We run traction trials for a lunar rover on slopes of volcanic ash. We need a driven six-wheeled test chassis that loads the ground as the flight vehicle will on the Moon.

1. Two a year. Our workshop builds and repairs them: lathes, mills, a small gear hobber and argon welding, with sheet cutting sent out. Material and bought parts: 30,000 euros each at most.
2. 140 kg in running order, payload and ballast included.
3. Wheels 510 mm across, as on the flight vehicle, without air or rubber tyres. A worn tread must not scrap the wheel.
4. 2 km/h; climb, stop and hold on 25 degrees; turn round inside a 3 m circle.
5. Each wheel can rise or drop 80 mm from its level stance.
6. 10 kg of payload, on plates with M5 holes at 45 mm pitch in two rows 150 mm apart.
7. 10 kg of ballast centred at least 3.3 m above the ground, so that it tips like the heavy vehicle.
8. With ballast gear and payload off, it fits a trailer space 2.2 m long, 1.8 m wide and 1.2 m high. Nothing taken off is longer than 2 m.
9. 24 V supply. One charge lasts an hour of trials, a quarter of it climbing.
10. It is driven from our console on a 20 m cable, 10.5 mm thick, with a 22 mm keyed plug. A 300 N tug must not reach the plug.
11. People walk beside it. It can be stopped at both ends, at its panel and from the console. Loss of power brakes every wheel, and no single fault in the stop circuit keeps it driving.
12. A seized drive can be freed by hand in the field. A winch may pull with 2 kN, up to 45 degrees off line.
13. Fine ash, light rain, -10 to 35 °C.

**Design reasoning**

**What the slope and the mass ask of each wheel**

The brief allows 140 kg. My tally comes to about 161 kg, and 171 with the payload, so I work out the loads for 171.

On 25 degrees gravity pulls with 171 × 9.81 × sin 25° = 709 N. At a radius of 255 mm, shared by six wheels, that is 30 N m each. Sinking into ash may add a third. At 2 km/h the wheel turns at 20.8 rpm.

**Turning without steering joints**

Steered corner wheels would need four more powered pivots, each sealed against ash. Skid steering needs none, only torque. With a grip of 0.7 the four end wheels resist with 4 × 280 N × 0.7 × 0.69 m = 541 N m. Across half the 1,300 mm track that takes 832 N, or 35 N m a wheel. The drives must climb anyway, so skid steering wins. The chassis turns inside 2.4 m.

**A motor in every hub**

One motor a side with chains would be cheaper in motors. But the chains would cross three moving arms in ash, and one seizure would stop three wheels. I put a drive in each wheel, all six alike.

- A 24 V, 200 W brushed motor is held to 4,500 rpm. Three planetary stages of 6:1 make 216:1. At 75% efficiency, 0.37 N m gives 60 N m at the wheel, and the 16 A limit gives 100.
- Six bought reducers of that ratio and torque would take too much of the 30,000 euros. The workshop hobs suns and planets, and one long ring gear serves all three stages.
- The last stage's planets are 16 mm wide. At 100 N m each sun contact carries 1.03 kN, about 350 MPa at the sun's tooth root. At the 8 mm of the other stages it would be 700.
- The spring-applied brake gives 0.5 × 216 = 108 N m, over three times what the slope needs.

The motor sits in a fixed 7075 housing and the hub turns round it on two 80 × 100 mm bearings, so no slip rings are needed. An 8 mm cross pin joins output shaft and hub cap. At 100 N m it carries 4 kN in each shear plane, 80 MPa. Pulled out, it frees a seized wheel.

**A tread that can be replaced**

A welded drum is simplest, but is scrap once its skin wears through. I build a cage instead: two side hoops, a centre hoop and twenty folded cleats, all in titanium grade 2 to save mass. A pierced band of 0.5 mm spring steel is riveted under the cleats and can be drawn out. Sixteen spokes cross to the far hub flange, each set to 500 N.

A cleat hooked alone on a stone takes 108 N m / 0.255 m = 424 N. I estimate 240 MPa in its fold against a yield of 275. But gear friction adds to the brake's hold: at 75% that makes 144 N m and 320 MPa, so the fold must be strengthened.

**Springs that lie across the belly**

Each 250 mm arm swings 25 degrees either way, so the stops let the wheel rise 108 mm and drop 96. A coil spring on the arm's 90 mm horn would have to push with 147 N m / 0.09 m = 1.6 kN, all of it on the pivot. A torsion bar loads the arm with pure torque and lies out of the way.

The bar is 11 mm thick and 520 long, and gives about 240 N m a radian. Put in 10 degrees low, it holds 42 N m at the level ride, enough for 106 kg of sprung mass; the real mass sits a little lower. At the bump stop it gives 147 N m and 560 MPa.

There the wheel carries 600 N, which alone puts 600 × 252/77 = 2.0 kN on the outer bronze bush, or 3.3 MPa. Two sprung shoes in the horn rub on steel plates with 16 N m, because bare springs would let the chassis hop.

**A frame that resists twist**

Each bracket hangs outboard of its rail, and the wheel's 600 N alone twists the rail with 120 N m. A channel 60 × 40 × 3 would see about 290 MPa. The closed tube of that size sees 10, so the frame is welded from 6061 box tube. Brackets bolt through the rails onto backing plates, and bar anchors bolt to the spine. The tow eyes are 15 mm plate: 2 kN at 45 degrees gives 34 MPa at the root.

**Ballast on a guyed mast**

Four steel discs weigh 10 kg, centred 3.68 m up. On bare tubes of 85, 55 and 40 mm, a sideways load of 1 g would bend the top 55 mm. That means a sway of about 2.1 Hz, next to the 2.3 Hz of the chassis on its springs. Eight 3 mm guys to the frame's corners, set to 300 N, stiffen the mast instead of thicker tubes up high. It comes apart at cross bolts; the longest tube is 1,582 mm.

**Power, wiring and the way it stops**

Two 12 V, 40 Ah batteries hang low in the frame. I estimate that the trial hour takes half of their 960 Wh.

Each side has a driver box with three boards. One cable with a plug at each end runs to each wheel: along the arm, in a slack loop past the pivot, and up the rail. Shell sizes and keys keep a plug out of any other kind of circuit.

Every stop device has a contact in two channels, each with its own force-guided relay. Either channel cuts the main contactor, and also the separate rail that feeds brakes and gate drivers. A welded contactor therefore can't keep it driving.

**Making two a year**

No piece justifies moulds or dies. Sheet and plate are laser-cut, and folded where needed. Arms and brackets are milled from plate, and hubs and housings turned. Inner teeth can't be hobbed, so ring gears, carriers and spline sockets must be wire-cut outside; folding and hardening go out too. One arm serves all six wheels because its two faces are alike. Rivet holes are drilled through the welded rim, so rolled hoops need no matching holes.

**Assembly and service**

The frame is welded first, then the anchors are bolted on. Suspension brackets and motor-wheels are built on the bench, where the motor-wheels are also tested. A motor-wheel goes onto its arm with six M6 screws and one plug. Shelves, boxes and harness follow, then the mast; the batteries are connected last. For bearing service the cross pin, the hub cap and a spiral ring come off, and the wheel slides off with its bearings.

**Check against the brief**

1. Cost: not costed; every part and outside job must be priced before release. Own gears, six equal corners and laser-cut sheet serve it.
2. 140 kg: missed. The estimate is 171 kg with payload, so ground pressure is about a fifth too high until mass comes out. Lithium iron phosphate batteries would save about 15 of the 31 kg, at a higher price and with a higher centre of mass; they must be a heated type, because braking downhill charges them, even in frost. The other 16 must be found in frame, boxes and motor-wheels.
3. Wheels: size met, 510 mm. Replaceable tread: met for the band only; worn cleats must be cut from the hoops and new ones welded in.
4. Speed: met, 2.0 km/h. Brakes suffice for 25 degrees. Torque does for short climbs: the lower wheels carry about 430 N each and may need 69 N m against a rated 60, so motor heat has to be worked out. Grip on ash is to be tested. Turning circle: met, 2.4 m.
5. Wheel travel: rise met, 108 mm. Drop missed: the stops allow 96 mm, but past 41 the bar lifts the wheel, and at 80 with more than its weight. The bars must be put in 20 degrees low instead of 10 and be matched to 140 kg, which makes them less than half as stiff; the shoes must press more lightly, or their friction could hold a hanging wheel up. How much further the chassis then leans has to be worked out.
6. Payload: met, with eight free threads in each rail. 50 N on the middle of each rail gives 25 MPa at a thread.
7. Ballast: met, 3.68 m. I put the centre of mass near 0.7 m, so it should tip near 40 degrees; a tilt test must confirm that.
8. Trailer: met, at 1.91 × 1.62 × 0.9 m. The upper guys are 3.2 m long, but coil up.
9. Running time: not shown. In one hour at -10 °C lead batteries may give only half their rated 960 Wh, which leaves no reserve; their size must be checked on the maker's curves, then tested.
10. Cable: the 22 mm socket's key and contacts must be matched to the console's plug. Tug: the clamp's grip is to be tested.
11. Stops: all four places and braking without power are met in the circuit. A single fault isn't excluded: a short from live 24 V to the brakes' rail bypasses both relays, so spacing and insulation must prevent it. Every input is to be tested on stands.
12. Freeing a drive: met. Winching: met for strength, but at the front a rope pulled 45 degrees upward passes within 15 mm of the stop button. The front stop station must move up its panel until rope, shackle and a reaching hand keep clear of each other; that is to be tested.
13. Ash and rain: sealed and gasketed, to be tested. Heat in the closed boxes at 35 °C: to be worked out.

Two more weak spots remain. Drive and brake torque jack the arms on hard ground with high grip; how far must be worked out, and the arms changed if they reach their stops. The controllers' firmware is still to be written.

The model below still has the lead batteries, the excess mass in frame, boxes and motor-wheels, the stiffer bars, the harder-pressing shoes, the weak cleat folds and the low front button. The button, the folds, the bars, the excess mass, the missing prices and the unproven insulation of the brakes' rail hold up its release; the bars slide out, and must be exchanged, and the mass brought down, before the tilt test.

design.py (build123d, millimetres) builds the pieces and their assembly, and ends with product, the parts list, where each made piece names the folder of its shop programs. Its other words: bodies: what moves as one, the first standing still; joins: how the copies of a body hold; joints: a tree, each at 0 in the pose drawn; stops: copies that meet at the end of a range; couples: gears, screws, belts and cables; rolls: how it runs on the floor; cables: drawn only; order: each copy with the way it comes from, and how far; show: about six seconds of the product at work; along: threaded on before the wire is fixed; carries: the load of its use; yearly: how many are made in a year; spec: the ratings, loads, sizes and flows of such a product; drives: what moves each axis; tools: tool points with their payload. Part 1 of 5:

FILE: design.py
"""Six-wheeled lunar rover test chassis with a guyed ballast mast."""

import math

from build123d import *


# ---------------------------------------------------------------- layout
# Chassis sizes hold on level ground: x to the rear, z up, the mast on the z axis.
WHEEL_R = 255
TRACK = 1300
ARM_LENGTH = 250
ARM_SWING = 25  # each way from the level ride
PIVOT_Z = 320
PIVOTS = {"front": (-450, -1), "middle": (-241, 1), "rear": (450, 1)}  # x, and the way that the arm points
SQUAT = 7
LEVEL_DROOP = round(math.degrees(math.asin((PIVOT_Z - WHEEL_R) / ARM_LENGTH)))

PITCH = {3: 0.5, 4: 0.7, 5: 0.8, 6: 1, 8: 1.25, 10: 1.5, 16: 1.5, 20: 1.5, 22: 1.5, 27: 1.5}
CLEAR = {3: 3.4, 4: 4.5, 5: 5.5, 6: 6.6, 8: 9, 10: 11, 16: 16.5, 20: 20.5, 22: 22.5, 27: 27.5}
EDGE = 0.6  # lead-in on turned pieces
EDGE_BREAK = 0.3  # on cut edges that a hand meets; small pieces are tumbled instead
SLIP = 0.04  # comes off a spigot or journal
TIGHT = 0.02
DRIVEN = 0.03  # comes off the reamed seat of a pin


def steps(start, *runs):
    """Corners (diameter, z) of a stepped shaft or bore, from runs of (diameter, end)."""
    corners = []
    for d, end in runs:
        corners += [(d, start), (d, end)]
        start = end
    return corners


# ---------------------------------------------------------------- wheel
# Wheel, drive and suspension sizes run along z: 0 in the middle of the tread, plus outboard.
HOOP_R, HOOP_Z, HOOP_TUBE, HOOP_WALL, HOOP_ARC = 187, 92, 16, 1, 359.95
TREAD_R, TREAD_T, TREAD_HALF = 235, 0.5, 57
CENTRE_HOOP_TUBE = 12
RIM_PLAY = 0.3  # a side, for centre hoop and shoulders to slide into the band; the rivets take it up
SHOULDER_R = TREAD_R - TREAD_T - RIM_PLAY
CENTRE_HOOP_R = SHOULDER_R - CENTRE_HOOP_TUBE / 2
SHOULDER_ROUND, SHOULDER_LAP, SHOULDER_BORE = 25, 14, 370
MESH_HOLE, MESH_PITCH, MESH_COLUMNS = 10, 13, 5
MESH_ROWS = (-37, -24, -11, 11, 24, 37)
CLEATS, CLEAT_T, CLEAT_HALF, CLEAT_CROWN = 20, 2, 100, 58
CLEAT_BEND = 2.5 * CLEAT_T  # inner radius, as ASTM B265 warrants for grade 2 sheet of this thickness
CLEAT_FOOT, CLEAT_FOOT_HALF, CLEAT_RELIEF = 18, 56, 3
CLEAT_PAD, CLEAT_PAD_R = 27, (206, 234)
CLEAT_LEG_R, WELD_GAP = 192, 0.1  # the legs saddle the side hoops
RIVET_D, RIVET_HOLE, RIVET_Y, RIVET_Z = 3, 3.1, 2, 50
CLEAT_BACK = RIVET_Y - (CLEAT_FOOT + CLEAT_BEND + CLEAT_T) / 2  # the rivets stand in the middle of the foot's flat
SPOKE_D, SPOKE_PAIRS, SPOKE_R, SPOKE_Z = 3, 4, 60, 31
SPOKE_AT_HUB, SPOKE_AT_HOOP, SPOKE_FIRST, SPOKE_STAGGER = 8, 36, 7, 36  # degrees; each nipple lies midway between two cleats
SPOKE_IN_HUB, SPOKE_THREAD = 8, 25
SPOKE_SPOT, SPOKE_SPOT_DEPTH = 6, 1.8  # a spot face square to each spoke
NIPPLE_D, NIPPLE_HOLE, NIPPLE_L, NIPPLE_HEAD, NIPPLE_SEAT = 6, 6.2, 22, 8.5, 8.7

# ---------------------------------------------------------------- hub
BEARING_BORE, BEARING_OD, BEARING_W = 80, 100, 10  # 61816 thin section
BEARING_Z = (-48, 28)
SEAL_BORE, SEAL_OD, SEAL_W, SEAL_Z = 85, 105, 10, -60
WEAR_BORE, WEAR_GRIP, WEAR_NOSE, WEAR_LEAD, WEAR_Z = 81, 0.06, 83.4, 2.2, (SEAL_Z - 1, BEARING_Z[0])
WEAR_OUT = steps(WEAR_Z[0], (SEAL_BORE, WEAR_Z[1] - WEAR_LEAD)) + [(WEAR_NOSE, WEAR_Z[1])]
WEAR_IN = steps(WEAR_Z[0], (WEAR_BORE, WEAR_Z[1]))
HUB_D, HUB_FLANGE, HUB_WAIST, HUB_SHOULDER, HUB_Z = 112, 126, 100, 94, (-66, 42)
HUB_BOLTS = (113, 4, 0)  # circle, count, first angle
HUB_CONE = [(d, SPOKE_Z + d / 2 - SPOKE_R) for d in (HUB_WAIST, HUB_FLANGE)]  # the spokes enter faces of 45 degrees
HUB_HOLLOW = [(d, -z) for d, z in HUB_CONE[::-1]] + HUB_CONE
HUB_OUT = steps(HUB_Z[0], (HUB_D, -40)) + [(HUB_FLANGE, -40), *HUB_HOLLOW, (HUB_FLANGE, HUB_Z[1])]
# The outer rings turn, and are shrunk into the warmed hub with retaining compound. The fit alone holds them until the hub is at 75 C;
# it takes 0.04 of the 0.046 or more that a bearing of clearance C4 has
HUB_SEAT = BEARING_OD - 0.07
HUB_IN = steps(HUB_Z[0], (SEAL_OD, SEAL_Z + SEAL_W), (HUB_SEAT, BEARING_Z[0] + BEARING_W), (HUB_SHOULDER, BEARING_Z[1]), (HUB_SEAT, HUB_Z[1]))
CLIP_Z = BEARING_Z[1] + BEARING_W
HUB_CLIP_BORE, HUB_CLIP_OD, HUB_CLIP_T = 76.5, 88.6, 2.5  # a spiral ring, in the groove of a DIN 471 circlip 80
OUTPUT_D, NOSE_D, NOSE_Z, TIP_D, TIP_Z, CAP_FLANGE_Z = 25, 85, 134, 56, 160, 48
CAP_OUT = steps(CLIP_Z, (HUB_SEAT - SLIP, HUB_Z[1]), (HUB_FLANGE, CAP_FLANGE_Z), (92, 60), (NOSE_D, NOSE_Z), (TIP_D, TIP_Z))
CAP_IN = steps(CLIP_Z, (95, 44), (84, 55), (81, 129), (OUTPUT_D, TIP_Z))
RELEASE_D, RELEASE_Z, RELEASE_HOLE, RELEASE_SLOT = 8, 144, 8.1, 9
RELEASE_CLIP_Z, RELEASE_CLIP_HOLE = -TIP_D - 1.3, 2.5
KNOB_D, KNOB_H, KNOB_FLAT, NECK_D, NECK_H = 24, 14, RELEASE_Z - NOSE_Z - 0.25, 11, 9
RELEASE_OUT = steps(RELEASE_CLIP_Z - 5, (RELEASE_D, 0), (NECK_D, NECK_H), (KNOB_D, KNOB_H))

# ---------------------------------------------------------------- drive, inside the hub and behind it
ARM_Z = (-164, -136)
DRIVE_SPIGOT, DRIVE_FLANGE, DRIVE_BOLTS = 76, 104, (90, 6, 0)
MOTOR_D, MOTOR_L, MOTOR_Z, MOTOR_SHAFT, MOTOR_PILOT, MOTOR_ROOM = 50, 108, 30, 8, 32, 62
MOTOR_BOLTS, BRAKE_BOLTS = (42, 4, 45), (40, 3, 90)
# The brake's 0.5 N m are 108 at the wheel: about the drive's peak, and nearly four times what holds the rover on 25 degrees.
BRAKE_D, BRAKE_L, BRAKE_BORE, BRAKE_HOLE, BRAKE_SLEEVE = 46, 25, 6, 3.2, 5
BRAKE_DISC, BRAKE_DISC_T, BRAKE_HUB, BRAKE_HUB_L = 33, 4, 10.5, 8
KEY_W, KEY_L, KEY_SUNK = 2, 6, 1.2  # DIN 6885 A, for the brake's hub
ENCODER_D, ENCODER_L, ENCODER_BOLTS, ENCODER_EAR, ENCODER_WALL, ENCODER_TAPPED = 30, 14, (38, 2, 0), 7, 2, 8
BRAKE_Z = MOTOR_Z - MOTOR_L
RING_D, RING_Z, RING_BOLTS, RING_DOWELS = 73, (50, 116), (66, 4, 0), (66, 2, 45)
RING_WAIST = (61, 60, 109)  # diameter, from, to
RING_PIN, RING_TAPPED, RING_PIN_DEPTH, HUB_TAPPED, ANCHOR_TAPPED, SCREW_POCKET = 4, 14, 7, 11, 16, 8
RING_PIN_HOLE = 4.05  # the register centres the ring and the dowels only carry its torque: their play takes up the 0.04 by which two reamed pairs of holes differ
SPIGOT_Z, FLANGE_Z, MOTOR_SCREW_Z = ARM_Z[1] - 12, ARM_Z[1] + 12, RING_Z[0] - 7
# The shoulder behind the wear sleeve runs in the hub's mouth with 0.5 all round: a gap full of grease, ahead of the seal.
HOUSING_OUT = steps(SPIGOT_Z, (DRIVE_SPIGOT - SLIP, ARM_Z[1]), (DRIVE_FLANGE, WEAR_Z[0]), (WEAR_BORE + WEAR_GRIP, WEAR_Z[1] - WEAR_LEAD))
HOUSING_OUT += steps(WEAR_Z[1], (BEARING_BORE - 0.01, RING_Z[0] + 3))  # h6: the wheel slides off with its bearings
HOUSING_IN = steps(SPIGOT_Z, (MOTOR_ROOM, MOTOR_Z), (MOTOR_PILOT, RING_Z[0]), (RING_D, RING_Z[0] + 3))
HOUSING_GROOVES = [(68, FLANGE_Z, HUB_Z[0]), (68, -34, 22), (HUB_CLIP_BORE, CLIP_Z, CLIP_Z + HUB_CLIP_T + 0.15)]
COVER_Z, COVER_SEAT_Z, COVER_T, COVER_BOLTS, COVER_TAPPED = ARM_Z[0] - 4, SPIGOT_Z - 3, 3, (69, 4, 30), 8
COVER_OUT = steps(COVER_Z, (52, COVER_SEAT_Z), (DRIVE_SPIGOT - 1, SPIGOT_Z), (MOTOR_ROOM - 0.1, SPIGOT_Z + 2))
COVER_IN = steps(COVER_Z, (CLEAR[22], COVER_Z + COVER_T), (47, SPIGOT_Z + 2))
GLAND_D = 16

MODULE, SUN_TEETH, PLANET_TEETH, RING_TEETH, BACKLASH = 0.6, 18, 36, 90, 0.04
STAGE_RATIO = 1 + RING_TEETH / SUN_TEETH
ORBIT = (MODULE * (SUN_TEETH + PLANET_TEETH), 3, 0)
STAGE_Z = (52, 70.5, 89)  # where the planets of each stage begin
PLANET_W, WIDE_W, NEEDLE_OD, PIN_D, FLOAT = 8, 16, 12, 8, 0.5
PLANET_BORE, PIN_SEAT = NEEDLE_OD - 0.015, PIN_D - DRIVEN  # N6 for the drawn cups
CARRIER_D, CARRIER_T, SUN_LEAD = 46, 8, 2
SUN_SEAT, SUN_SEAT_BORE = 11, 9.5  # over and between the teeth of a carrier's socket
WASHER_D, WASHER_BORE, WASHER_T = 52, 14, 1.5
WASHER_Z = [RING_Z[0], *(z - SUN_LEAD + 0.2 for z in STAGE_Z[1:])]
PINION_Z, PINION_SET_Z, MOTOR_TIP_Z = 33.5, 38, 41.5
PINION_OUT = steps(PINION_Z, (16, 44), (9, STAGE_Z[0]), (MODULE * (SUN_TEETH + 2), STAGE_Z[0] + PLANET_W + 0.3))
PINION_IN = steps(PINION_Z, (MOTOR_SHAFT, MOTOR_TIP_Z + 0.5))
OUTPUT_Z, OUTPUT_T = STAGE_Z[2] + WIDE_W + FLOAT, 10
OUTPUT_OUT = steps(OUTPUT_Z, (CARRIER_D, OUTPUT_Z + OUTPUT_T), (OUTPUT_D - SLIP, TIP_Z - 1))
O_RING_Z, O_RING_BORE, O_RING_CORD = 135, 21.8, 2
OUTPUT_GROOVES = [(O_RING_BORE, O_RING_Z - 1.35, O_RING_Z + 1.35)]
GEAR_COVER_D, GEAR_COVER_T, GEAR_COVER_BORE = 76, 2, 28
GEAR_COVER_Z = RING_Z[1] + GEAR_COVER_T

# ---------------------------------------------------------------- suspension
ARM_T = ARM_Z[1] - ARM_Z[0]
ARM_BOSS_R, ARM_WAIST, ARM_RIM, ARM_WEB = 34, 30, 6, 4
ARM_POCKETS, ARM_POCKET_ROUND = ((42, 132), (152, 196)), 9
ARM_CLIP_X = 142
STOP_R, STOP_D, STOP_L, STOP_POST, STOP_BOLT, HORN_W = 90, 34, 33, 16, 8, 24
HORN_L = STOP_R + HORN_W / 2
STOP_ANGLE = ARM_SWING + math.degrees(math.asin((HORN_W + STOP_D) / 2 / STOP_R))
PIVOT_D, PIVOT_BOLTS, VERNIER = 30, (52, 4, 45), 16  # the ring of holes and the splines set the ride in steps of 2.5 degrees
BUSH_OD, BUSH_L, BUSH_FLANGE, BUSH_T = 38, 20, 46, 4
BRACKET_Z, BRACKET_SEAT_Z = (-186, ARM_Z[0] - BUSH_T - 0.1), -180
SEAL_DISC_D, SEAL_DISC_T, SUPPORT_D, SUPPORT_T = 66, 1, 42, 2.5  # hard faces for the flanges of both bushes
BUSH_Z = ARM_Z[0] - SEAL_DISC_T - 0.1 - BUSH_T
V_RING_D, V_RING_BODY, V_RING_W = 50, 5, 7  # V-ring V-50A: its seat, section and fitted width
V_RING_Z = ARM_Z[0] - SEAL_DISC_T - V_RING_W
GREASE_Z, GREASE_THREAD, GREASE_SPOT, GREASE_SPOT_DEPTH = -222, 6, 10, 0.6
TRACK_W, TRACK_T, BRIDGE_T = 26, 1.5, 4
STOP_Z = BRACKET_Z[1] + TRACK_T
SHOE_BORE, SHOE_L, SHOE_FLOOR, SHOE_POCKET, SHOE_SPRING, SHOE_WIRE = 18, 15, 5, 13, 12.5, 2.2
SHOE_OUT = steps(0, (SHOE_BORE - 0.15, SHOE_L))
BRACKET_HALF, BRACKET_KNEE, BRACKET_BOSS_R = 72, 55, 38
BRACKET_BOLTS, BRACKET_STEP_Y, BRACKET_SLOT, BRACKET_DOWEL_L = (90, 40), 38, (9, 6.05), 50
BRACKET_POCKET, BRACKET_POCKET_Y, BRACKET_POCKET_DEPTH = (90, 52), 73, 13
SLEEVE_D, SLEEVE_END, SLEEVE_FLANGE_Z, SLEEVE_BOLTS = BUSH_FLANGE + 2, -258, -194, (62, 4, 45)
SLEEVE_NOSE_Z = BUSH_Z + BUSH_T - 1
SLEEVE_OUT = steps(SLEEVE_END, (SLEEVE_D, SLEEVE_FLANGE_Z), (76, BRACKET_Z[0]), (V_RING_D - SLIP, SLEEVE_NOSE_Z))
SLEEVE_IN = steps(SLEEVE_END, (BUSH_OD, BUSH_Z), (BUSH_FLANGE + 0.5, SLEEVE_NOSE_Z))
SHAFT_END, SHAFT_FACE, SHAFT_CLIP_Z = -275, ARM_Z[1] + 5, SLEEVE_END - BUSH_T - SUPPORT_T - 1.6
BAR_D, BAR_HEAD_L, BAR_TAPER, BAR_GAP, BAR_PULLER = 11, 20, 12, 8, 6
BAR_PILOT, BAR_PILOT_PLAY, BAR_FLANGE_Z, BAR_COVER_T = 24, 0.15, SHAFT_FACE + 5, 2
BAR_LENGTH = (TRACK - BAR_GAP) / 2 + BAR_FLANGE_Z
SPLINE_MODULE, SPLINE_TEETH, SPLINE_PLAY = 0.5, 36, 0.06
SPLINE_TIP, SPLINE_BORE, SPLINE_MOUTH = (SPLINE_MODULE * (SPLINE_TEETH + k) for k in (2, -2, 3))
BAR_NECK = [(SPLINE_TIP, BAR_HEAD_L), (BAR_D, BAR_HEAD_L + BAR_TAPER), (BAR_D, BAR_LENGTH - BAR_HEAD_L - BAR_TAPER), (SPLINE_TIP, BAR_LENGTH - BAR_HEAD_L)]
BAR_OUT = [(SPLINE_BORE - 1, 0), (SPLINE_TIP, 1.5), *BAR_NECK, (SPLINE_TIP, BAR_LENGTH - 1.5), (SPLINE_BORE - 1, BAR_LENGTH)]
BAR_FLANGE_OUT = steps(SHAFT_FACE - 16, (BAR_PILOT - BAR_PILOT_PLAY, SHAFT_FACE), (2 * ARM_BOSS_R, BAR_FLANGE_Z))
SHAFT_OUT = steps(SHAFT_END, (PIVOT_D - SLIP, ARM_Z[1]), (2 * ARM_BOSS_R, SHAFT_FACE))
SHAFT_IN = steps(SHAFT_END, (21, SHAFT_FACE - 18), (BAR_PILOT, SHAFT_FACE))
SHAFT_GROOVES = [(28.6, SHAFT_CLIP_Z, SHAFT_CLIP_Z + 1.6)]  # DIN 471 circlip 30
ANCHOR_HALF, ANCHOR_BOSS_R, ANCHOR_BOLTS, ANCHOR_WINDOW, ANCHOR_PINNED = 52, 20, 80, (62, 40), 9
ANCHOR_WEB, ANCHOR_WEB_Y = 16, (22, 86)
DOWEL_D = 6
CLAMP_T, BRACKET_PLATE, BRACKET_PLATE_WINDOW = 10, (112, 58), (44, 26)

# ---------------------------------------------------------------- frame
TUBE_W, TUBE_H, TUBE_WALL = 40, 60, 3
FRAME_TOP, FRAME_HALF, RAIL_Y = 490, 560, 450
FRAME_MID, FRAME_UNDER = FRAME_TOP - TUBE_H / 2, FRAME_TOP - TUBE_H
END_X = FRAME_HALF - TUBE_W / 2
VENT, RIVET_NUT_HOLE, RIVET_NUT_RISE = 5, 7, 1
CRUSH_TUBES = {5: (10, 2), 6: (12, 2.5)}  # for each bolt: outside and wall
CLIP_BORE, CLIP_REACH, CLIP_RISE = 8.2, 13, 7
RAIL_CLIPS_X, RISER_OFF = (250, 60), 65  # a wheel's cable climbs the rail this far from its pivot, on the side away from the arm
RISERS_X = {axle: x - way * (RISER_OFF + CLIP_REACH) for axle, (x, way) in PIVOTS.items()}
GUSSET, GUSSET_T = 140, 3
LUG_T, LUG_L, LUG_H, LUG_AT, LUG_HOLES, LUG_HOLE_Z = 6, 96, 42, 665, 50, 30
TOW_L, TOW_H, TOW_T, TOW_HOLE = 55, 50, 15, 24
TOW_PAD, TOW_PAD_T = (90, 52), 8
TETHER_CLAMP, TETHER_BORE, TETHER_BOLTS = (30, 37, 13.5), 10, (0, 20)  # each half of a DIN 3015-1 clamp; it squeezes a tether of 10.5
TETHER_SEAT, TETHER_Y = (80, 44), 70
TETHER_X = TETHER_SEAT[0] - TETHER_CLAMP[0] / 2
STATION, STATION_FEET, STATION_WALL, STATION_SEAM, STATION_GLAND = (68, 68, 53), (54, 40), 2.5, 27, 20  # a stop station at each end of the frame
STATION_Z, STATION_SEAT_T = 535, 6  # height of the front one
CORNER_ANGLE = math.degrees(math.atan2(RAIL_Y, END_X))

# ---------------------------------------------------------------- racks
POST, POST_WALL, RACK_X, RACK_Y, POST_TOP = 40, 2, (0, 335), 170, 838
POST_CAP_T = 6
LID_T, LID_RIM, LID_OVER, LID_GAP = 1.5, 12, 26, 30
FRONT_POST, FRONT_Y, FRONT_TOP = 30, 240, 790
SHEET, PLATE = 1.5, 2
SHELF_X, SHELF_HALF, SHELF_RIM = (-END_X + FRONT_POST / 2, -POST / 2), FRONT_Y + FRONT_POST / 2, 24
SHELF_Z, SHELF_BOLT_DROP = (516, 634, 760), 14
SHELF_WINDOWS, SHELF_WINDOW, SHELF_WINDOW_ROUND = (-440, -300, -160), (110, 120), 20
ACCESS_D = 12
PAYLOAD_RAIL, PAYLOAD_Y, PAYLOAD_PITCH, PAYLOAD_HOLES = (480, 15, 12), 75, 45, 11
PAYLOAD_X = sum(SHELF_X) / 2
MAST_NOTCH = 60
FRONT_WINDOWS = [(130, 685, 170, 100), (105, 575, 110, 26)]  # y, z, width, height
PANEL_Z, PANEL_BOLTS_Z = (496, 832), (540, 800)
PANEL_Y = RACK_Y - POST / 2

# ---------------------------------------------------------------- equipment
LIP, LID_SCREW_OFF, LID_SCREW_PITCH = 20, 12, 115
CLINCH, CLINCH_H = {4: (5.4, 7.9), 5: (6.4, 8.7)}, 2  # for each thread: hole and body of its self-clinching nut
GASKET_T, SEAL_GAP, SPACER_D, SPACER_BORE = 3, 2, 8, 4.3  # each screw clamps lid, spacer and rim against a clinch nut behind the rim
PAD_T, PAD_GAP = 6, 4
STANDOFF_HOLE, STANDOFF_L, BOARD_T = 4.2, 10, 1.6
DRIVER_BOX, DRIVER_AT = (420, 146, 78), (-280, 160)
# Circular connectors: the shell's thread, the angle of its key, and its contacts. No plug goes onto a socket of another circuit
CONNECTORS = {
    "Feed": (27, 0, "4 pins 40 A"), "Wheel": (22, 0, "2 pins 25 A and 8 pins 5 A"), "Console": (22, 60, "7 pins 5 A"), "Charge": (22, 120, "2 pins 25 A"),
    "Supply": (16, 0, "4 pins 10 A"), "Bus": (16, 60, "6 pins 5 A"), "Stop": (16, 120, "4 pins 5 A")}
DRIVER_SOCKETS, DRIVER_SOCKET_Z, DRIVER_KINDS = (-160, -80, 0, 80, 160), 50, ("Wheel", "Feed", "Wheel", "Bus", "Wheel")
DRIVER_FUSES, FUSE_HOLDER_D, FUSE_HOLDER_BACK = (-120, 40, 120), 16, 38
DRIVER_FEET = (380, 100)
DRIVER_BOARD, DRIVER_BOARDS_X, DRIVER_BOARD_Y = (120, 110), (-130, 0, 130), 14
CONTROL_BOARD, BOARD_INSET, BOARD_HOLE, BOARD_SPAN = (150, 110), 5, 3.2, 120
# Keyed plugs on the boards
DRIVER_PLUGS = {"supply": (-40, 45), "motor": (-18, 45), "brake": (3, 48), "sense": (21, 48), "bus": (41, 48)}
CONTROL_PLUGS = {
    "left bus": (-56, -48), "right bus": (-67, -12), "supply": (-67, 22), "instruments": (-48, 48), "console": (33, -48), "front stop": (-38, -48), "rear stop": (67, -30),
    "stop": (-20, -48), "axles": (14, -48), "torque": (67, 12), "speed": (30, 48), "meter": (52, 48), "lamp": (52, -48)}
CABINET, CABINET_AT = (230, 270, 92), (178, 668)  # along x, high, deep; x and z
CABINET_SOCKETS, CABINET_SOCKET_Z = (-108, 2, 42, 112), 46
BATTERY_GLANDS, STOP_SOCKETS = (-60, 60), (-80, 80)  # in the bottom walls
CONTACTOR_AT, CONTACTOR_EARS, FUSE_AT, FUSE_EARS = (0, 70), 76, (0, -80), 90
BRANCH_FUSE_AT, CHARGE_FUSE_AT, BRANCH_FUSE_EARS = (0, 14), (0, -30), 70
RETURN_BAR, RETURN_BAR_AT, RETURN_BAR_EARS, RETURN_STUDS, RETURN_STUD = (24, 132, 18), (76, -52), (0, 116), (-40, -20, 0, 20, 40), 6
HANDLES = {"Handle": ((190, 640), 0, 140, 36, 14), "Small handle": ((102, 778), 90, 64, 26, 12)}  # place, turn, span, height and bar
CONTROLS = {"Stop button": [(135, 590)], "Selector switch": [(235, 625), (272, 655)], "Speed knob": [(222, 770)], "Voltmeter": [(270, 768)], "Ready lamp": [(250, 575)]}
ISOLATOR_AT, CHARGE_AT = -8, -70  # heights on the rear wall of the power box
PANEL_D = 22  # bushing of the panel controls
BATTERY, BATTERY_Y = (197, 165, 170), 310
TRAY_Z, TRAY_RIM, TRAY_BOLTS = 305, 28, 120
TRAY_X = (RACK_X[0] + RACK_X[1]) / 2
STRAP_W, STRAP_FOOT, STRAP_PAD_L = 40, 30, 150
STRAP_H = BATTERY[2] + PAD_GAP + PLATE
# Size, feet and places of the instruments: x, y and shelf.
LOGGER, LOGGER_FEET, LOGGER_AT = (230, 150, 88), (246, 126), (-385, 160, 1)
CONVERTER, CONVERTER_FEET, CONVERTER_AT = (150, 150, 96), (166, 126), (-150, 160, 1)
GYRO, GYRO_FEET, GYRO_AT = (84, 84, 78), (68, 68), (-470, 170, 2)
AMPLIFIER, AMPLIFIER_FEET, AMPLIFIER_AT = (104, 80, 46), (120, 0), [(-345, 170, 2), (-180, 170, 2)]
UNIT_FOOT_T, UNIT_FOOT_EDGE = 4, 6
LOGGER_PLUGS, CONVERTER_PLUGS, GYRO_PLUGS, AMPLIFIER_PLUGS = [(-80, 30), (-27, 58), (27, 58), (80, 30)], [(-50, 30), (50, 30)], [(0, 24)], [(-26, 23), (26, 23)]

# ---------------------------------------------------------------- mast
MAST_WALL, MAST_PLAY = 2, 0.3
FOOT_Z, COLLAR_Z, STEP_Z, RING_TOP_Z = FRAME_TOP + 8, 2080, 2600, 3650
MAST = {"lower": (85, FOOT_Z, COLLAR_Z), "middle": (55, 1930, STEP_Z), "top": (40, 2480, 3756)}  # diameter, from, to
MAST_PINS = {"foot": (565, 10), "collar": (2000, 10), "step": (2540, 8), "ring": (3603, 8), "cap": (3735, 8)}  # z, thread
COLLAR_T, RING_T, RING_BOSS, COLLAR_GUYS, RING_GUYS, GUY_HOLE, GUY_D = 12, 8, 16, 118, 86, 8, 3
MAST_HUB = 56
WEIGHT_D, WEIGHT_T, WEIGHTS = 170, 15, 4  # 10 kg
FOOT_OUT = steps(FRAME_TOP, (106, FOOT_Z), (MAST["lower"][0] - 2 * MAST_WALL - MAST_PLAY, 630))
FOOT_IN = steps(FRAME_TOP, (70, 630))
COLLAR_OUT = steps(MAST["middle"][1], (MAST["lower"][0] - 2 * MAST_WALL - MAST_PLAY, COLLAR_Z), (140, COLLAR_Z + COLLAR_T), (68, COLLAR_Z + 22))
COLLAR_IN = steps(MAST["middle"][1], (MAST["middle"][0] + MAST_PLAY, COLLAR_Z + 22))
COLLAR_GROOVES = [(63, 1945, 1985), (63, 2015, 2062)]
STEP_OUT = steps(MAST["top"][1], (MAST["middle"][0] - 2 * MAST_WALL - MAST_PLAY, STEP_Z), (MAST["middle"][0], STEP_Z + 4)) + [(44, STEP_Z + 30)]
STEP_IN = steps(MAST["top"][1], (MAST["top"][0] + MAST_PLAY, STEP_Z + 30))
GUY_RING_OUT = steps(3585, (MAST_HUB, RING_TOP_Z - RING_BOSS - RING_T), (106, RING_TOP_Z - RING_BOSS), (68, RING_TOP_Z))
GUY_RING_IN = steps(3585, (MAST["top"][0] + MAST_PLAY, RING_TOP_Z))
WEIGHT_BORE, WEIGHT_TOP, MAST_CAP_D = MAST["top"][0] + 1, RING_TOP_Z + WEIGHTS * WEIGHT_T, 70
MAST_CAP_Z = WEIGHT_TOP + PAD_GAP
MAST_CAP_OUT = steps(MAST_CAP_Z, (MAST_CAP_D, MAST_CAP_Z + 6), (MAST_HUB, MAST["top"][2] + 6))
MAST_CAP_IN = steps(MAST_CAP_Z, (MAST["top"][0] + MAST_PLAY, MAST["top"][2] + 1))
TURNBUCKLE_L, JAW_W, JAW_GAP, SWAGE_L, ROPE_BALL = 170, 14, 7, 30, 12
GUY_SEATS = [(COLLAR_GUYS / 2, COLLAR_Z, COLLAR_Z + COLLAR_T), (RING_GUYS / 2, RING_TOP_Z - RING_T - RING_BOSS, RING_TOP_Z - RING_BOSS)]  # radius, underside, top

# ---------------------------------------------------------------- sketches and features
UP = (Align.CENTER, Align.CENTER, Align.MIN)
DOWN = (Align.CENTER, Align.CENTER, Align.MAX)
FLIP = Rot(180, 0, 0)
HERE = Location()


def polar(r, degrees):
    return r * math.cos(math.radians(degrees)), r * math.sin(math.radians(degrees))


def circle_of(pattern, z=0):
    """Places on a bolt circle (diameter, count, first angle)."""
    d, count, first = pattern
    return [Pos(*polar(d / 2, first + 360 * k / count), z) for k in range(count)]


def grid_of(size, x=0, y=0, z=0):
    """Places at the corners of a rectangle; at two only if it has no width."""
    return [Pos(x + a, y + b, z) for a in sorted({-size[0] / 2, size[0] / 2}) for b in sorted({-size[1] / 2, size[1] / 2})]


def facing(point, way):
    return Location(Plane(origin=point, z_dir=way))


def half_section(outside, inside=(), edge=EDGE):
    """Corners (radius, z) of a turned piece, up the outside and down the bore, with its square outer edges chamfered."""
    low, high = outside[0][1], outside[-1][1]
    bore = list(inside) or [(0, low), (0, high)]
    if bore[-1][1] < high:
        bore += [(0, bore[-1][1]), (0, high)]
    corners = [Vector(d / 2, z) for d, z in [*outside, *bore[::-1]]]
    out = []
    for k, p in enumerate(corners):
        a, b = p - corners[k - 1], corners[(k + 1) % len(corners)] - p
        c = min(edge, a.length / 3, b.length / 3)
        square = c > 0.1 and p.X > 0 and a.normalized().cross(b.normalized()).Z > 0.999
        out += [p - a.normalized() * c, p + b.normalized() * c] if square else [p]
    return [(round(p.X, 4), round(p.Y, 4)) for p in out]


def section(outside, inside=(), edge=EDGE):
    with BuildSketch(Plane.XZ) as half:
        Polygon(*half_section(outside, inside, edge), align=None)
    return half.sketch


def ring(bore, d, low, high, edge=0.0):
    return section(steps(low, (d, high)), steps(low, (bore, high)) if bore else (), edge)


def groove(grooves):
    for d, low, high in grooves:
        revolve(ring(d, d + 60, low, high), Axis.Z, mode=Mode.SUBTRACT)


def drill(places, d, depth):
    """Holes that run down from each place."""
    with Locations(*places):
        Cylinder(d / 2, depth, align=DOWN, mode=Mode.SUBTRACT)


def tap(places, d, depth):
    """Blind threads, drilled two pitches deeper."""
    drill(places, d, depth)
    drill(places, d - PITCH[d], depth + 2 * PITCH[d])


def sawn_ends(part, axis):
    """The edges that the saw leaves at both ends of a tube or bar."""
    first, *_, last = part.edges().group_by(axis)
    return [*first, *last]


def break_edges(edges, t, size):
    """Chamfers those that run along an outline or a window of a sheet; round holes stay square, for screw heads and clinch nuts."""
    if size:
        chamfer([e for e in edges if not e.is_closed and abs(e.length - t) > 0.01], size)


def hexagon(across, z=0, turn=0):
    with BuildSketch(Plane.XY.offset(z)) as flats:
        RegularPolygon(across / 2, 6, major_radius=False, rotation=turn)
    return flats.sketch


def flank(teeth, inner, outer, thin, count, module):
    """Points (radius, degrees off the tooth's middle) up a 20 degree involute; below its base circle it runs radially."""
    pitch = module * teeth / 2
    base = pitch * math.cos(math.radians(20))
    involute = lambda r: math.sqrt(max(r / base, 1) ** 2 - 1) - math.acos(min(base / r, 1))
    half = (math.pi * module / 2 - thin) / (2 * pitch) + involute(pitch)
    radii = [inner + (outer - inner) * k / (count - 1) for k in range(count)]
    return [(r, math.degrees(half - involute(r))) for r in radii]


def tooth_outline(teeth, inner, outer, thin, count, module=MODULE, turn=0):
    side = flank(teeth, inner, outer, thin, count, module)
    tooth = [(r, -a) for r, a in side] + side[::-1]
    return [polar(r, turn + a + 360 * k / teeth) for k in range(teeth) for r, a in tooth]


def gear(teeth, z=0):
    pitch = MODULE * teeth / 2
    with BuildSketch(Plane.XY.offset(z)) as wheel:
        Polygon(*tooth_outline(teeth, pitch - 1.25 * MODULE, pitch + MODULE, BACKLASH, 4), align=None)
    return wheel.sketch


def ring_teeth():
    pitch = MODULE * RING_TEETH / 2
    return tooth_outline(RING_TEETH, pitch - MODULE, pitch + 1.25 * MODULE, -BACKLASH, 3)


def spline_teeth(socket=False, turn=0):
    """The outline of a torsion bar's head, or of the socket that it slides into."""
    pitch, m = SPLINE_MODULE * SPLINE_TEETH / 2, SPLINE_MODULE
    inner, outer, thin = (pitch - m, pitch + 1.25 * m, -SPLINE_PLAY) if socket else (pitch - 1.25 * m, pitch + m, SPLINE_PLAY)
    return tooth_outline(SPLINE_TEETH, inner, outer, thin, 2, m, turn)


def spline_socket(low, high, turn=0):
    """Splined right through, with a lead-in at both mouths."""
    lead = (SPLINE_MOUTH - SPLINE_BORE) / 2
    with BuildPart() as socket:
        with BuildSketch(Plane.XY.offset(low)):
            Polygon(*spline_teeth(True, turn), align=None)
        extrude(amount=high - low)
        revolve(section([(SPLINE_MOUTH, low), (SPLINE_BORE - 1, low + lead + 0.5), (SPLINE_BORE - 1, high - lead - 0.5), (SPLINE_MOUTH, high)], (), 0), Axis.Z)
    return socket.part


def flange(width, height, t, lip=0, reach=0, radius=None, edge=0):
    """A wall bent up from the edge of a sheet that ends at x = 0; the inner radius is one thickness unless it is given.

    A lip turns outward at its top; above the bend it is wider by `reach` at each end.
    """
    inner = radius or t
    outer = inner + t
    with BuildPart() as wall:
        with BuildSketch(Plane.XZ):
            with Locations((0, outer)):
                Circle(outer)
                Circle(inner, mode=Mode.SUBTRACT)
                Rectangle(outer, outer, align=(Align.MIN, Align.MAX), mode=Mode.INTERSECT)
        extrude(amount=width / 2, both=True)
        with Locations((inner, 0, outer)):
            Box(t, width + 2 * reach, height - (2 if lip else 1) * outer, align=(Align.MIN, Align.CENTER, Align.MIN))
        sides = [e for face in wall.faces().filter_by(Axis.Y) for e in face.edges()]
        break_edges([*sides, *wall.edges().group_by(Axis.Z)[-1]], t, edge)
        if lip:
            with Locations(Pos(inner, 0, height - outer) * Rot(0, -90, 0) * FLIP):
                add(flange(width, lip + t, t, radius=radius))
    return wall.part


def edges_of(length, width, t):
    """Where the bends of a tray begin: rear, far, front and near edge."""
    return [Rot(0, 0, 90 * k) * Pos((width if k % 2 else length) / 2 - 2 * t, 0, 0) for k in range(4)]


def pan(size):
    """An open box whose walls meet corner to corner. Corners and bend reliefs are welded shut; the beads aren't drawn"""
    length, width, depth = size
    with BuildPart() as box:
        Box(length - 4 * SHEET, width - 4 * SHEET, SHEET, align=UP)
        for k, edge in enumerate(edges_of(length, width, SHEET)):
            with Locations(edge):
                add(flange((length if k % 2 else width) - 4 * SHEET, depth, SHEET, reach=SHEET - 0.2))
    return box.part


def lid_screws(size, z=0):
    """Evenly spaced all round a box."""
    spans = [side + 2 * LID_SCREW_OFF for side in size[:2]]
    columns, rows = (math.ceil(span / LID_SCREW_PITCH) for span in spans)
    return [Pos(spans[0] * (i / columns - 0.5), spans[1] * (j / rows - 0.5), z) for i in range(columns + 1) for j in range(rows + 1) if i in (0, columns) or j in (0, rows)]


def crush_holes(places, bolt, length):
    """Places, diameter and depth of the holes that take crush tubes."""
    return places, CRUSH_TUBES[bolt][0] + 0.1, length


def board_holes(size, x=0, y=0, z=0):
    """One at each corner; a long board has two more, between them."""
    length, width = size[0] - 2 * BOARD_INSET, size[1] - 2 * BOARD_INSET
    return [*grid_of((length, width), x, y, z), *[Pos(x, y + side * width / 2, z) for side in (-1, 1) if length > BOARD_SPAN]]


def box_tube(length, w, h, wall):
    """Along x, about the origin."""
    with BuildPart() as tube:
        Box(length, w, h)
        Box(length, w - 2 * wall, h - 2 * wall, mode=Mode.SUBTRACT)
    return tube.part


def spoke_lines(side):
    """Hub end and hoop end of the spokes of one hoop; in each pair one leads and one trails.

    They cross over to the hub's far flange, which gives each a lever of 60 mm against tilting and 29 against torque.
    They are set to 500 N, and stay taut at the peak torque as in a skid turn.
    """
    lines = []
    for k in range(SPOKE_PAIRS):
        middle = SPOKE_FIRST + 360 * k / SPOKE_PAIRS + (SPOKE_STAGGER if side < 0 else 0)
        for way in (-1, 1):
            lines.append((Vector(*polar(SPOKE_R, middle + way * SPOKE_AT_HUB), -side * SPOKE_Z), Vector(*polar(HOOP_R, middle + way * SPOKE_AT_HOOP), side * HOOP_Z)))
    return lines


SPOKE_SPAN = (spoke_lines(1)[0][1] - spoke_lines(1)[0][0]).length
SPOKE_L = round(SPOKE_IN_HUB + SPOKE_SPAN + NIPPLE_SEAT)
AT_HUB = [facing(hub, hoop - hub) for side in (1, -1) for hub, hoop in spoke_lines(side)]
AT_HOOP = [at * Pos(0, 0, SPOKE_SPAN) for at in AT_HUB]


# ---------------------------------------------------------------- wheel pieces
def hoop(r, z, d, holes, hole_d, depth):
    """Rolled from tube; its ends meet in a butt seam."""
    with BuildPart() as rolled:
        with BuildSketch(Plane.XZ):
            with Locations((r, z)):
                Circle(d / 2)
                Circle(d / 2 - HOOP_WALL, mode=Mode.SUBTRACT)
        revolve(axis=Axis.Z, revolution_arc=HOOP_ARC)
        drill(holes, hole_d, depth)
    return rolled.part


NIPPLE_HOLES = [at * Pos(0, 0, HOOP_TUBE) for at in AT_HOOP[: 2 * SPOKE_PAIRS]]
AT_CLEAT = [Rot(0, 0, 360 * k / CLEATS) for k in range(CLEATS)]
HOOP_SEAM = 180 / CLEATS  # the centre hoop's seam lies between two rivets


def rivets(*rows, cleats=AT_CLEAT):
    """Places of the rivets' heads on the cleats' feet."""
    return [at * Pos(TREAD_R + CLEAT_T, RIVET_Y, z) * Rot(0, 90, 0) for at in cleats for z in rows]


# No piece has its rivet holes beforehand: each is drilled through cleat, band and hoop or shoulder at once, in the rim's welding fixture.
HOOP_RIVET_HOLES = ([Rot(0, 0, -HOOP_SEAM) * at for at in rivets(0)], RIVET_HOLE, CENTRE_HOOP_TUBE / 2)
SHOULDER_RIVET_HOLES = (rivets(RIVET_Z), RIVET_HOLE, 2 * CLEAT_T)
MESH_RIVET_HOLES = (rivets(-RIVET_Z, 0, RIVET_Z), RIVET_HOLE, 2 * CLEAT_T)
CLEAT_RIVET_HOLES = (rivets(-RIVET_Z, 0, RIVET_Z, cleats=[HERE]), RIVET_HOLE, CLEAT_T)


def make_side_hoop():
    return hoop(HOOP_R, HOOP_Z, HOOP_TUBE, NIPPLE_HOLES, NIPPLE_HOLE, 2 * HOOP_TUBE)


def make_centre_hoop():
    """Rolled over length, and trimmed on shims in its own band before its seam is welded."""
    return hoop(CENTRE_HOOP_R, 0, CENTRE_HOOP_TUBE, *HOOP_RIVET_HOLES)


def make_tread_shoulder():
    face = HOOP_Z - HOOP_TUBE / 2
    with BuildPart() as shoulder:
        with BuildSketch(Plane.XZ):
            for skin, mode in ((0, Mode.ADD), (TREAD_T, Mode.SUBTRACT)):
                with Locations((0, face - skin)):
                    RectangleRounded(2 * (SHOULDER_R - skin), 4 * face, SHOULDER_ROUND - skin, align=(Align.CENTER, Align.MAX), mode=mode)
            with Locations((SHOULDER_BORE / 2, TREAD_HALF - SHOULDER_LAP)):
                Rectangle(TREAD_R, face, align=Align.MIN, mode=Mode.INTERSECT)
        revolve(axis=Axis.Z)
        drill(*SHOULDER_RIVET_HOLES)
    return shoulder.part


def mesh_angles():
    """Middles of the columns of holes; the band stays whole under each cleat."""
    step = math.degrees(MESH_PITCH / TREAD_R)
    return [360 * (k + 0.5) / CLEATS + step * (j - (MESH_COLUMNS - 1) / 2) for k in range(CLEATS) for j in range(MESH_COLUMNS)]


def make_tread_mesh():
    """It springs back from a stone. With its seam cut and its rivets drilled out, a worn band is drawn from under the cleats."""
    with BuildPart() as mesh:
        revolve(ring(2 * (TREAD_R - TREAD_T), 2 * TREAD_R, -TREAD_HALF, TREAD_HALF), Axis.Z)
        with Locations(*[Rot(0, 0, a) * Pos(TREAD_R, 0, z) for a in mesh_angles() for z in MESH_ROWS]):
            Box(4, MESH_HOLE, MESH_HOLE, mode=Mode.SUBTRACT)
        drill(*MESH_RIVET_HOLES)
    return mesh.part


def make_cleat():
    """A blade that arches from side hoop to side hoop and struts them apart, with a foot on the mesh and a pad at each end; x is the radius.

    Hooked alone on a stone, it takes 425 N from the brake, and 240 MPa in the foot's fold.
    """
    t, face, back = CLEAT_T, HOOP_Z - HOOP_TUBE / 2 + WELD_GAP, CLEAT_BACK
    half, root = CLEAT_HALF - CLEAT_BEND - t, TREAD_R + CLEAT_BEND + t
    low, high = CLEAT_PAD_R
    with BuildPart() as cleat:
        with BuildSketch(Plane.XZ.offset(-back)):
            edge = [(CLEAT_LEG_R, CLEAT_HALF), (low - CLEAT_RELIEF, half), (high + t, half), (WHEEL_R, CLEAT_CROWN)]
            Polygon(*[(r, -z) for r, z in edge], *edge[::-1], align=None)
            with Locations(*grid_of((0, 2 * HOOP_Z), math.sqrt(HOOP_R**2 - (back + t) ** 2))):
                Circle(HOOP_TUBE / 2, mode=Mode.SUBTRACT)
            with Locations((TREAD_R + WELD_GAP, 0)):
                RectangleRounded(TREAD_R, 2 * face, SHOULDER_ROUND, align=(Align.MAX, Align.CENTER), mode=Mode.SUBTRACT)
            with Locations((root, 0)):
                RectangleRounded(4 * CLEAT_BEND, 2 * (CLEAT_FOOT_HALF + CLEAT_RELIEF), CLEAT_RELIEF, align=(Align.MAX, Align.CENTER), mode=Mode.SUBTRACT)
        extrude(amount=-t)
        with Locations(Location(Plane((root, back, 0), x_dir=(-1, 0, 0), z_dir=(0, 1, 0)))):
            add(flange(2 * CLEAT_FOOT_HALF, CLEAT_FOOT, t, radius=CLEAT_BEND))
        with Locations(*[Location(Plane(((low + high) / 2, back, s * half), x_dir=(0, 0, s), z_dir=(0, 1, 0))) for s in (-1, 1)]):
            add(flange(high - low, CLEAT_PAD, t, radius=CLEAT_BEND))
        drill(*CLEAT_RIVET_HOLES)
    return cleat.part


def make_spoke():
    with BuildPart() as spoke:
        Cylinder(SPOKE_D / 2, SPOKE_L, align=UP)
    return spoke.part


SPOKE_SEATS = [at * Pos(0, 0, -SPOKE_SPOT_DEPTH) for at in AT_HUB]
SPOKE_TAPPED = SPOKE_IN_HUB - SPOKE_SPOT_DEPTH + 1


def make_hub_shell():
    """Each bearing goes in from its own end, against the shoulder between them."""
    with BuildPart() as hub:
        revolve(section(HUB_OUT, HUB_IN), Axis.Z)
        tap(circle_of(HUB_BOLTS, HUB_Z[1]), 5, HUB_TAPPED)
        drill([at * FLIP for at in SPOKE_SEATS], SPOKE_SPOT, 2 * SPOKE_SPOT)
        tap(SPOKE_SEATS, SPOKE_D, SPOKE_TAPPED)
    return hub.part


def make_wear_sleeve():
    """The hardened and ground track of the hub's seal; its nose leads the lips on, and stops the inboard bearing."""
    with BuildPart() as sleeve:
        revolve(section(WEAR_OUT, WEAR_IN, 0.3), Axis.Z)
    return sleeve.part


RELEASE = Pos(TIP_D / 2, 0, RELEASE_Z) * Rot(0, 90, 0)


def make_hub_cap():
    with BuildPart() as cap:
        revolve(section(CAP_OUT, CAP_IN), Axis.Z)
        drill(circle_of(HUB_BOLTS, CAP_FLANGE_Z), CLEAR[5], CAP_FLANGE_Z - HUB_Z[1])
        drill([RELEASE], RELEASE_HOLE, TIP_D)
    return cap.part


RELEASE_CROSS_HOLE = ([Pos(0, RELEASE_D / 2, RELEASE_CLIP_Z) * Rot(-90, 0, 0)], RELEASE_CLIP_HOLE, RELEASE_D)


def make_release_pin():
    """Unclipped and pulled, it lets the wheel run free of its drive. 100 N m shear it with 80 MPa.

    Two fingers hook under its knob, and a screwdriver levers there if the wheel still bears on it.
    The flat of the knob lies against the hub's nose, so that pin and clip can't turn.
    """
    with BuildPart() as pin:
        revolve(section(RELEASE_OUT), Axis.Z)
        with Locations((KNOB_FLAT, 0, 0)):
            Box(KNOB_D, KNOB_D, KNOB_H, align=(Align.MIN, Align.CENTER, Align.MIN), mode=Mode.SUBTRACT)
        drill(*RELEASE_CROSS_HOLE)
    return pin.part

# ---------------------------------------------------------------- drive pieces
def make_drive_housing():
    with BuildPart() as housing:
        revolve(section(HOUSING_OUT, HOUSING_IN), Axis.Z)
        groove(HOUSING_GROOVES)
        drill(circle_of(DRIVE_BOLTS, FLANGE_Z), 6, FLANGE_Z - ARM_Z[1])
        drill(circle_of(MOTOR_BOLTS, RING_Z[0]), CLEAR[4], RING_Z[0] - MOTOR_Z)
        drill(circle_of(MOTOR_BOLTS, RING_Z[0]), SCREW_POCKET, RING_Z[0] - MOTOR_SCREW_Z)
        tap(circle_of(RING_BOLTS, RING_Z[0]), 4, RING_TAPPED)
        drill(circle_of(RING_DOWELS, RING_Z[0]), RING_PIN - TIGHT, RING_PIN_DEPTH)
        tap([at * FLIP for at in circle_of(COVER_BOLTS, SPIGOT_Z)], 3, COVER_TAPPED)
    return housing.part


def make_drive_cover():
    """Shuts the motor room and carries the drive's socket; it passes through the arm with the drive."""
    with BuildPart() as cover:
        revolve(section(COVER_OUT, COVER_IN), Axis.Z)
        drill(circle_of(COVER_BOLTS, SPIGOT_Z), CLEAR[3], SPIGOT_Z - COVER_SEAT_Z)
    return cover.part


def make_ring_gear():
    length = RING_Z[1] - RING_Z[0]
    with BuildPart() as gear_ring:
        revolve(ring(0, RING_D - SLIP, *RING_Z, EDGE), Axis.Z)
        groove([RING_WAIST])
        with BuildSketch(Plane.XY.offset(RING_Z[0])):
            Polygon(*ring_teeth(), align=None)
        extrude(amount=length, mode=Mode.SUBTRACT)
        drill(circle_of(RING_BOLTS, RING_Z[1]), CLEAR[4], length)
        drill([at * FLIP for at in circle_of(RING_DOWELS, RING_Z[0])], RING_PIN_HOLE, RING_PIN_DEPTH)
    return gear_ring.part


def make_gear_cover():
    """A bronze thrust plate that shuts the stages in; it stands clear of the output shaft."""
    with BuildPart() as cover:
        Cylinder(GEAR_COVER_D / 2, GEAR_COVER_T, align=UP)
        Hole(GEAR_COVER_BORE / 2)
        drill(circle_of(RING_BOLTS, GEAR_COVER_T), CLEAR[4], GEAR_COVER_T)
    return cover.part


PINION_SET = Pos(PINION_OUT[0][0] / 2, 0, PINION_SET_Z) * Rot(0, 90, 0)


def make_motor_pinion():
    with BuildPart() as pinion:
        revolve(section(PINION_OUT[:4], PINION_IN, 0), Axis.Z)
        extrude(gear(SUN_TEETH, STAGE_Z[0]), PINION_OUT[-1][1] - STAGE_Z[0])
        drill([PINION_SET], 3, PINION_OUT[0][0] / 2)
    return pinion.part


def sun_length(width):
    return SUN_LEAD + width + 0.3


def sun(width):
    """Its teeth run on, with their tips turned down, into the carrier of the stage before; the next carrier shuts it in.

    It is hardened all over. The brake's torque shears the last sun's root circle with 115 MPa.
    """
    with BuildPart() as pinion:
        extrude(gear(SUN_TEETH, -CARRIER_T), CARRIER_T + sun_length(width))
        groove([(SUN_SEAT + DRIVEN, -CARRIER_T, 0)])
    return pinion.part


def sun_socket():
    return tooth_outline(SUN_TEETH, SUN_SEAT_BORE / 2, SUN_SEAT / 2, BACKLASH, 4)


def make_sun():
    return sun(PLANET_W)


def make_wide_sun():
    return sun(WIDE_W)


def planet(width):
    with BuildPart() as wheel:
        extrude(gear(PLANET_TEETH), width)
        Hole(PLANET_BORE / 2)
    return wheel.part


def make_planet():
    return planet(PLANET_W)


def make_wide_planet():
    return planet(WIDE_W)


def make_carrier():
    """It floats on its three planets, well clear of the ring gear, so that they share the load."""
    with BuildPart() as carrier:
        revolve(ring(0, CARRIER_D, 0, CARRIER_T, EDGE), Axis.Z)
        drill(circle_of(ORBIT, CARRIER_T), PIN_SEAT, CARRIER_T)
        with BuildSketch():
            Polygon(*sun_socket(), align=None)
        extrude(amount=CARRIER_T, mode=Mode.SUBTRACT)
    return carrier.part


def release_slot():
    """Long enough for the tolerances of hub and drive along the axis."""
    with BuildSketch(Plane(RELEASE)) as slot:
        SlotOverall(RELEASE_SLOT, RELEASE_HOLE)
    return slot.sketch


def make_output_shaft():
    """The bore of the hub's cap alone centres it."""
    with BuildPart() as shaft:
        revolve(section(OUTPUT_OUT), Axis.Z)
        groove(OUTPUT_GROOVES)
        drill([at * FLIP for at in circle_of(ORBIT, OUTPUT_Z)], PIN_SEAT, OUTPUT_T + 1)
        extrude(release_slot(), -TIP_D, mode=Mode.SUBTRACT)
    return shaft.part


def make_thrust_washer():
    with BuildPart() as washer:
        Cylinder(WASHER_D / 2, WASHER_T, align=UP)
        Hole(WASHER_BORE / 2)
    return washer.part


# ---------------------------------------------------------------- suspension pieces
def arm_outline():
    with BuildSketch() as plan:
        Circle(ARM_BOSS_R)
        with Locations((ARM_LENGTH, 0)):
            Circle(DRIVE_FLANGE / 2)
        Rectangle(ARM_LENGTH, 2 * ARM_WAIST, align=(Align.MIN, Align.CENTER))
        with Locations(Rot(0, 0, 90 + LEVEL_DROOP) * Pos(HORN_L / 2, 0)):
            SlotOverall(HORN_L, HORN_W)
        fillet([v for v in plan.vertices() if abs(math.hypot(v.X, v.Y) - ARM_BOSS_R) < 0.01 and v.Y], 12)
        fillet([v for v in plan.vertices() if v.X > ARM_LENGTH / 2 and v.Y], 40)
    return plan.sketch


def arm_pockets():
    with BuildSketch() as pockets:
        for start, end in ARM_POCKETS:
            with Locations(((start + end) / 2, 0)):
                RectangleRounded(end - start, 2 * (ARM_WAIST - ARM_RIM), ARM_POCKET_ROUND)
    return pockets.sketch


HORN_END = Pos(*polar(STOP_R, 90 + LEVEL_DROOP))


def make_swing_arm():
    """Alike on both faces, so that it serves every wheel; its horn swings between the stops, and carries the damper's shoes."""
    top = ARM_T / 2
    with BuildPart() as arm:
        extrude(arm_outline(), top, both=True)
        for side in (-1, 1):
            extrude(Pos(0, 0, side * top) * arm_pockets(), top - ARM_WEB / 2, dir=(0, 0, -side), mode=Mode.SUBTRACT)
        drill([Pos(0, 0, top)], PIVOT_D, ARM_T)
        drill([Pos(ARM_LENGTH, 0, top)], DRIVE_SPIGOT, ARM_T)
        drill([HORN_END * Pos(0, 0, top)], SHOE_BORE, ARM_T)
        chamfer([e for e in arm.edges().filter_by(GeomType.CIRCLE) if e.is_closed], EDGE)
        drill(circle_of(PIVOT_BOLTS, top), 6, ARM_T)
        drill([Pos(ARM_LENGTH, 0) * at for at in circle_of(DRIVE_BOLTS, top)], CLEAR[6], ARM_T)
        drill([Pos(ARM_CLIP_X, 0, top)], 5, ARM_T)
    return arm.part


def bracket_outline():
    with BuildSketch() as plan:
        with BuildLine():
            Polyline((-BRACKET_HALF, BRACKET_KNEE), (-BRACKET_HALF, FRAME_TOP - PIVOT_Z), (BRACKET_HALF, FRAME_TOP - PIVOT_Z), (BRACKET_HALF, BRACKET_KNEE))
            reach = math.hypot(BRACKET_HALF, BRACKET_KNEE)
            touch = polar(BRACKET_BOSS_R, math.degrees(math.atan2(BRACKET_KNEE, BRACKET_HALF) - math.acos(BRACKET_BOSS_R / reach)))
            Line((BRACKET_HALF, BRACKET_KNEE), touch)
            ThreePointArc(touch, (0, -BRACKET_BOSS_R), (-touch[0], touch[1]))
            Line((-touch[0], touch[1]), (-BRACKET_HALF, BRACKET_KNEE))
        make_face()
        fillet([v for v in plan.vertices() if v.Y > 0], 8)
    return plan.sketch


def stop_places(z):
    return [Pos(*polar(STOP_R, 90 + way * STOP_ANGLE), z) for way in (-1, 1)]


def bracket_pocket():
    with BuildSketch(Plane.XY.offset(BRACKET_Z[0])) as pocket:
        with Locations((0, BRACKET_POCKET_Y)):
            RectangleRounded(*BRACKET_POCKET, ARM_POCKET_ROUND)
    return pocket.sketch


def bracket_slot():
    with BuildSketch(Plane.XY.offset(BRACKET_Z[0])) as slot:
        with Locations((0, FRAME_MID - PIVOT_Z)):
            SlotOverall(*BRACKET_SLOT, rotation=90)
    return slot.sketch


def make_pivot_bracket():
    """Its ledge bears under the rail, and alone sets height and tilt; one dowel in an upright slot sets its place along the rail.

    The boss is stepped back for the pivot's seal, and is open below, so that ash falls out.
    """
    low, high = BRACKET_Z
    with BuildPart() as bracket:
        extrude(Pos(0, 0, low) * bracket_outline(), high - low, dir=(0, 0, 1))
        with Locations((0, FRAME_UNDER - PIVOT_Z, BRACKET_SEAT_Z)):
            Box(3 * BRACKET_HALF, 2 * TUBE_H, high - low, align=(Align.CENTER, Align.MIN, Align.MAX), mode=Mode.SUBTRACT)
        extrude(bracket_pocket(), BRACKET_POCKET_DEPTH, mode=Mode.SUBTRACT)
        with Locations((0, BRACKET_STEP_Y, V_RING_Z)):
            Box(3 * BRACKET_HALF, 2 * TUBE_H, high - low, align=(Align.CENTER, Align.MAX, Align.MIN), mode=Mode.SUBTRACT)
        drill([Pos(0, 0, high)], V_RING_D, high - low)
        chamfer([e for e in bracket.edges().filter_by(GeomType.CIRCLE) if e.is_closed], EDGE)
        drill(circle_of(SLEEVE_BOLTS, high), 6, high - low)
        drill(stop_places(high), STOP_BOLT, high - low)
        drill(grid_of(BRACKET_BOLTS, 0, FRAME_MID - PIVOT_Z, high), 8, high - low)
        extrude(bracket_slot(), high - low, mode=Mode.SUBTRACT)
    return bracket.part


def make_bracket_plate():
    """Lies behind the rail, and leads the pull of a bracket's screws into the rail's top and bottom walls."""
    with BuildPart() as plate:
        with BuildSketch():
            RectangleRounded(*BRACKET_PLATE, 5)
            RectangleRounded(*BRACKET_PLATE_WINDOW, 8, mode=Mode.SUBTRACT)
        extrude(amount=CLAMP_T)
        drill(grid_of(BRACKET_BOLTS, z=CLAMP_T), CLEAR[8], CLAMP_T)
    return plate.part


GREASE_SEAT = Pos(SLEEVE_D / 2 - GREASE_SPOT_DEPTH, 0, GREASE_Z) * Rot(0, 90, 0)


def make_pivot_sleeve():
    """Grease fills the room between its bushes, and is driven out through both; its nose cups the outer flange and carries the V-ring."""
    with BuildPart() as sleeve:
        revolve(section(SLEEVE_OUT, SLEEVE_IN), Axis.Z)
        drill(circle_of(SLEEVE_BOLTS, BRACKET_Z[0]), CLEAR[6], BRACKET_Z[0] - SLEEVE_FLANGE_Z)
        drill([GREASE_SEAT * FLIP], GREASE_SPOT, GREASE_SPOT)
        drill([GREASE_SEAT], GREASE_THREAD, SLEEVE_D / 4)
    return sleeve.part


def make_seal_disc():
    """Hard stainless strip, bonded to the arm: the outer bush's flange and the V-ring's lip run on it."""
    with BuildPart() as disc:
        Cylinder(SEAL_DISC_D / 2, SEAL_DISC_T, align=UP)
        Hole(PIVOT_D / 2 + 0.15)
    return disc.part


def make_pivot_shaft():
    """Its journal is hardened and ground."""
    with BuildPart() as shaft:
        revolve(section(SHAFT_OUT, SHAFT_IN), Axis.Z)
        groove(SHAFT_GROOVES)
        drill(circle_of(PIVOT_BOLTS, SHAFT_FACE), CLEAR[6], SHAFT_FACE - ARM_Z[1])
    return shaft.part


VERNIER_HOLES = circle_of((PIVOT_BOLTS[0], VERNIER, 0), BAR_FLANGE_Z)
SPLINE_STEP = 360 / SPLINE_TEETH
FLANGE_SPLINE_TURN = LEVEL_DROOP % SPLINE_STEP


def make_bar_flange():
    """Slides onto the outer head of the torsion bar, and is screwed to the arm, by the same holes at every wheel."""
    with BuildPart() as disc:
        revolve(section(BAR_FLANGE_OUT), Axis.Z)
        add(spline_socket(BAR_FLANGE_OUT[0][1], BAR_FLANGE_Z, FLANGE_SPLINE_TURN), mode=Mode.SUBTRACT)
        drill(VERNIER_HOLES, CLEAR[6], BAR_FLANGE_Z - SHAFT_FACE)
    return disc.part


def make_bar_cover():
    """The torsion bar is screwed to it; it keeps grit out of the greased splines."""
    with BuildPart() as cover:
        Cylinder(ARM_BOSS_R, BAR_COVER_T, align=UP)
        drill(circle_of(PIVOT_BOLTS, BAR_COVER_T), CLEAR[6], BAR_COVER_T)
        Hole(CLEAR[BAR_PULLER] / 2)
    return cover.part
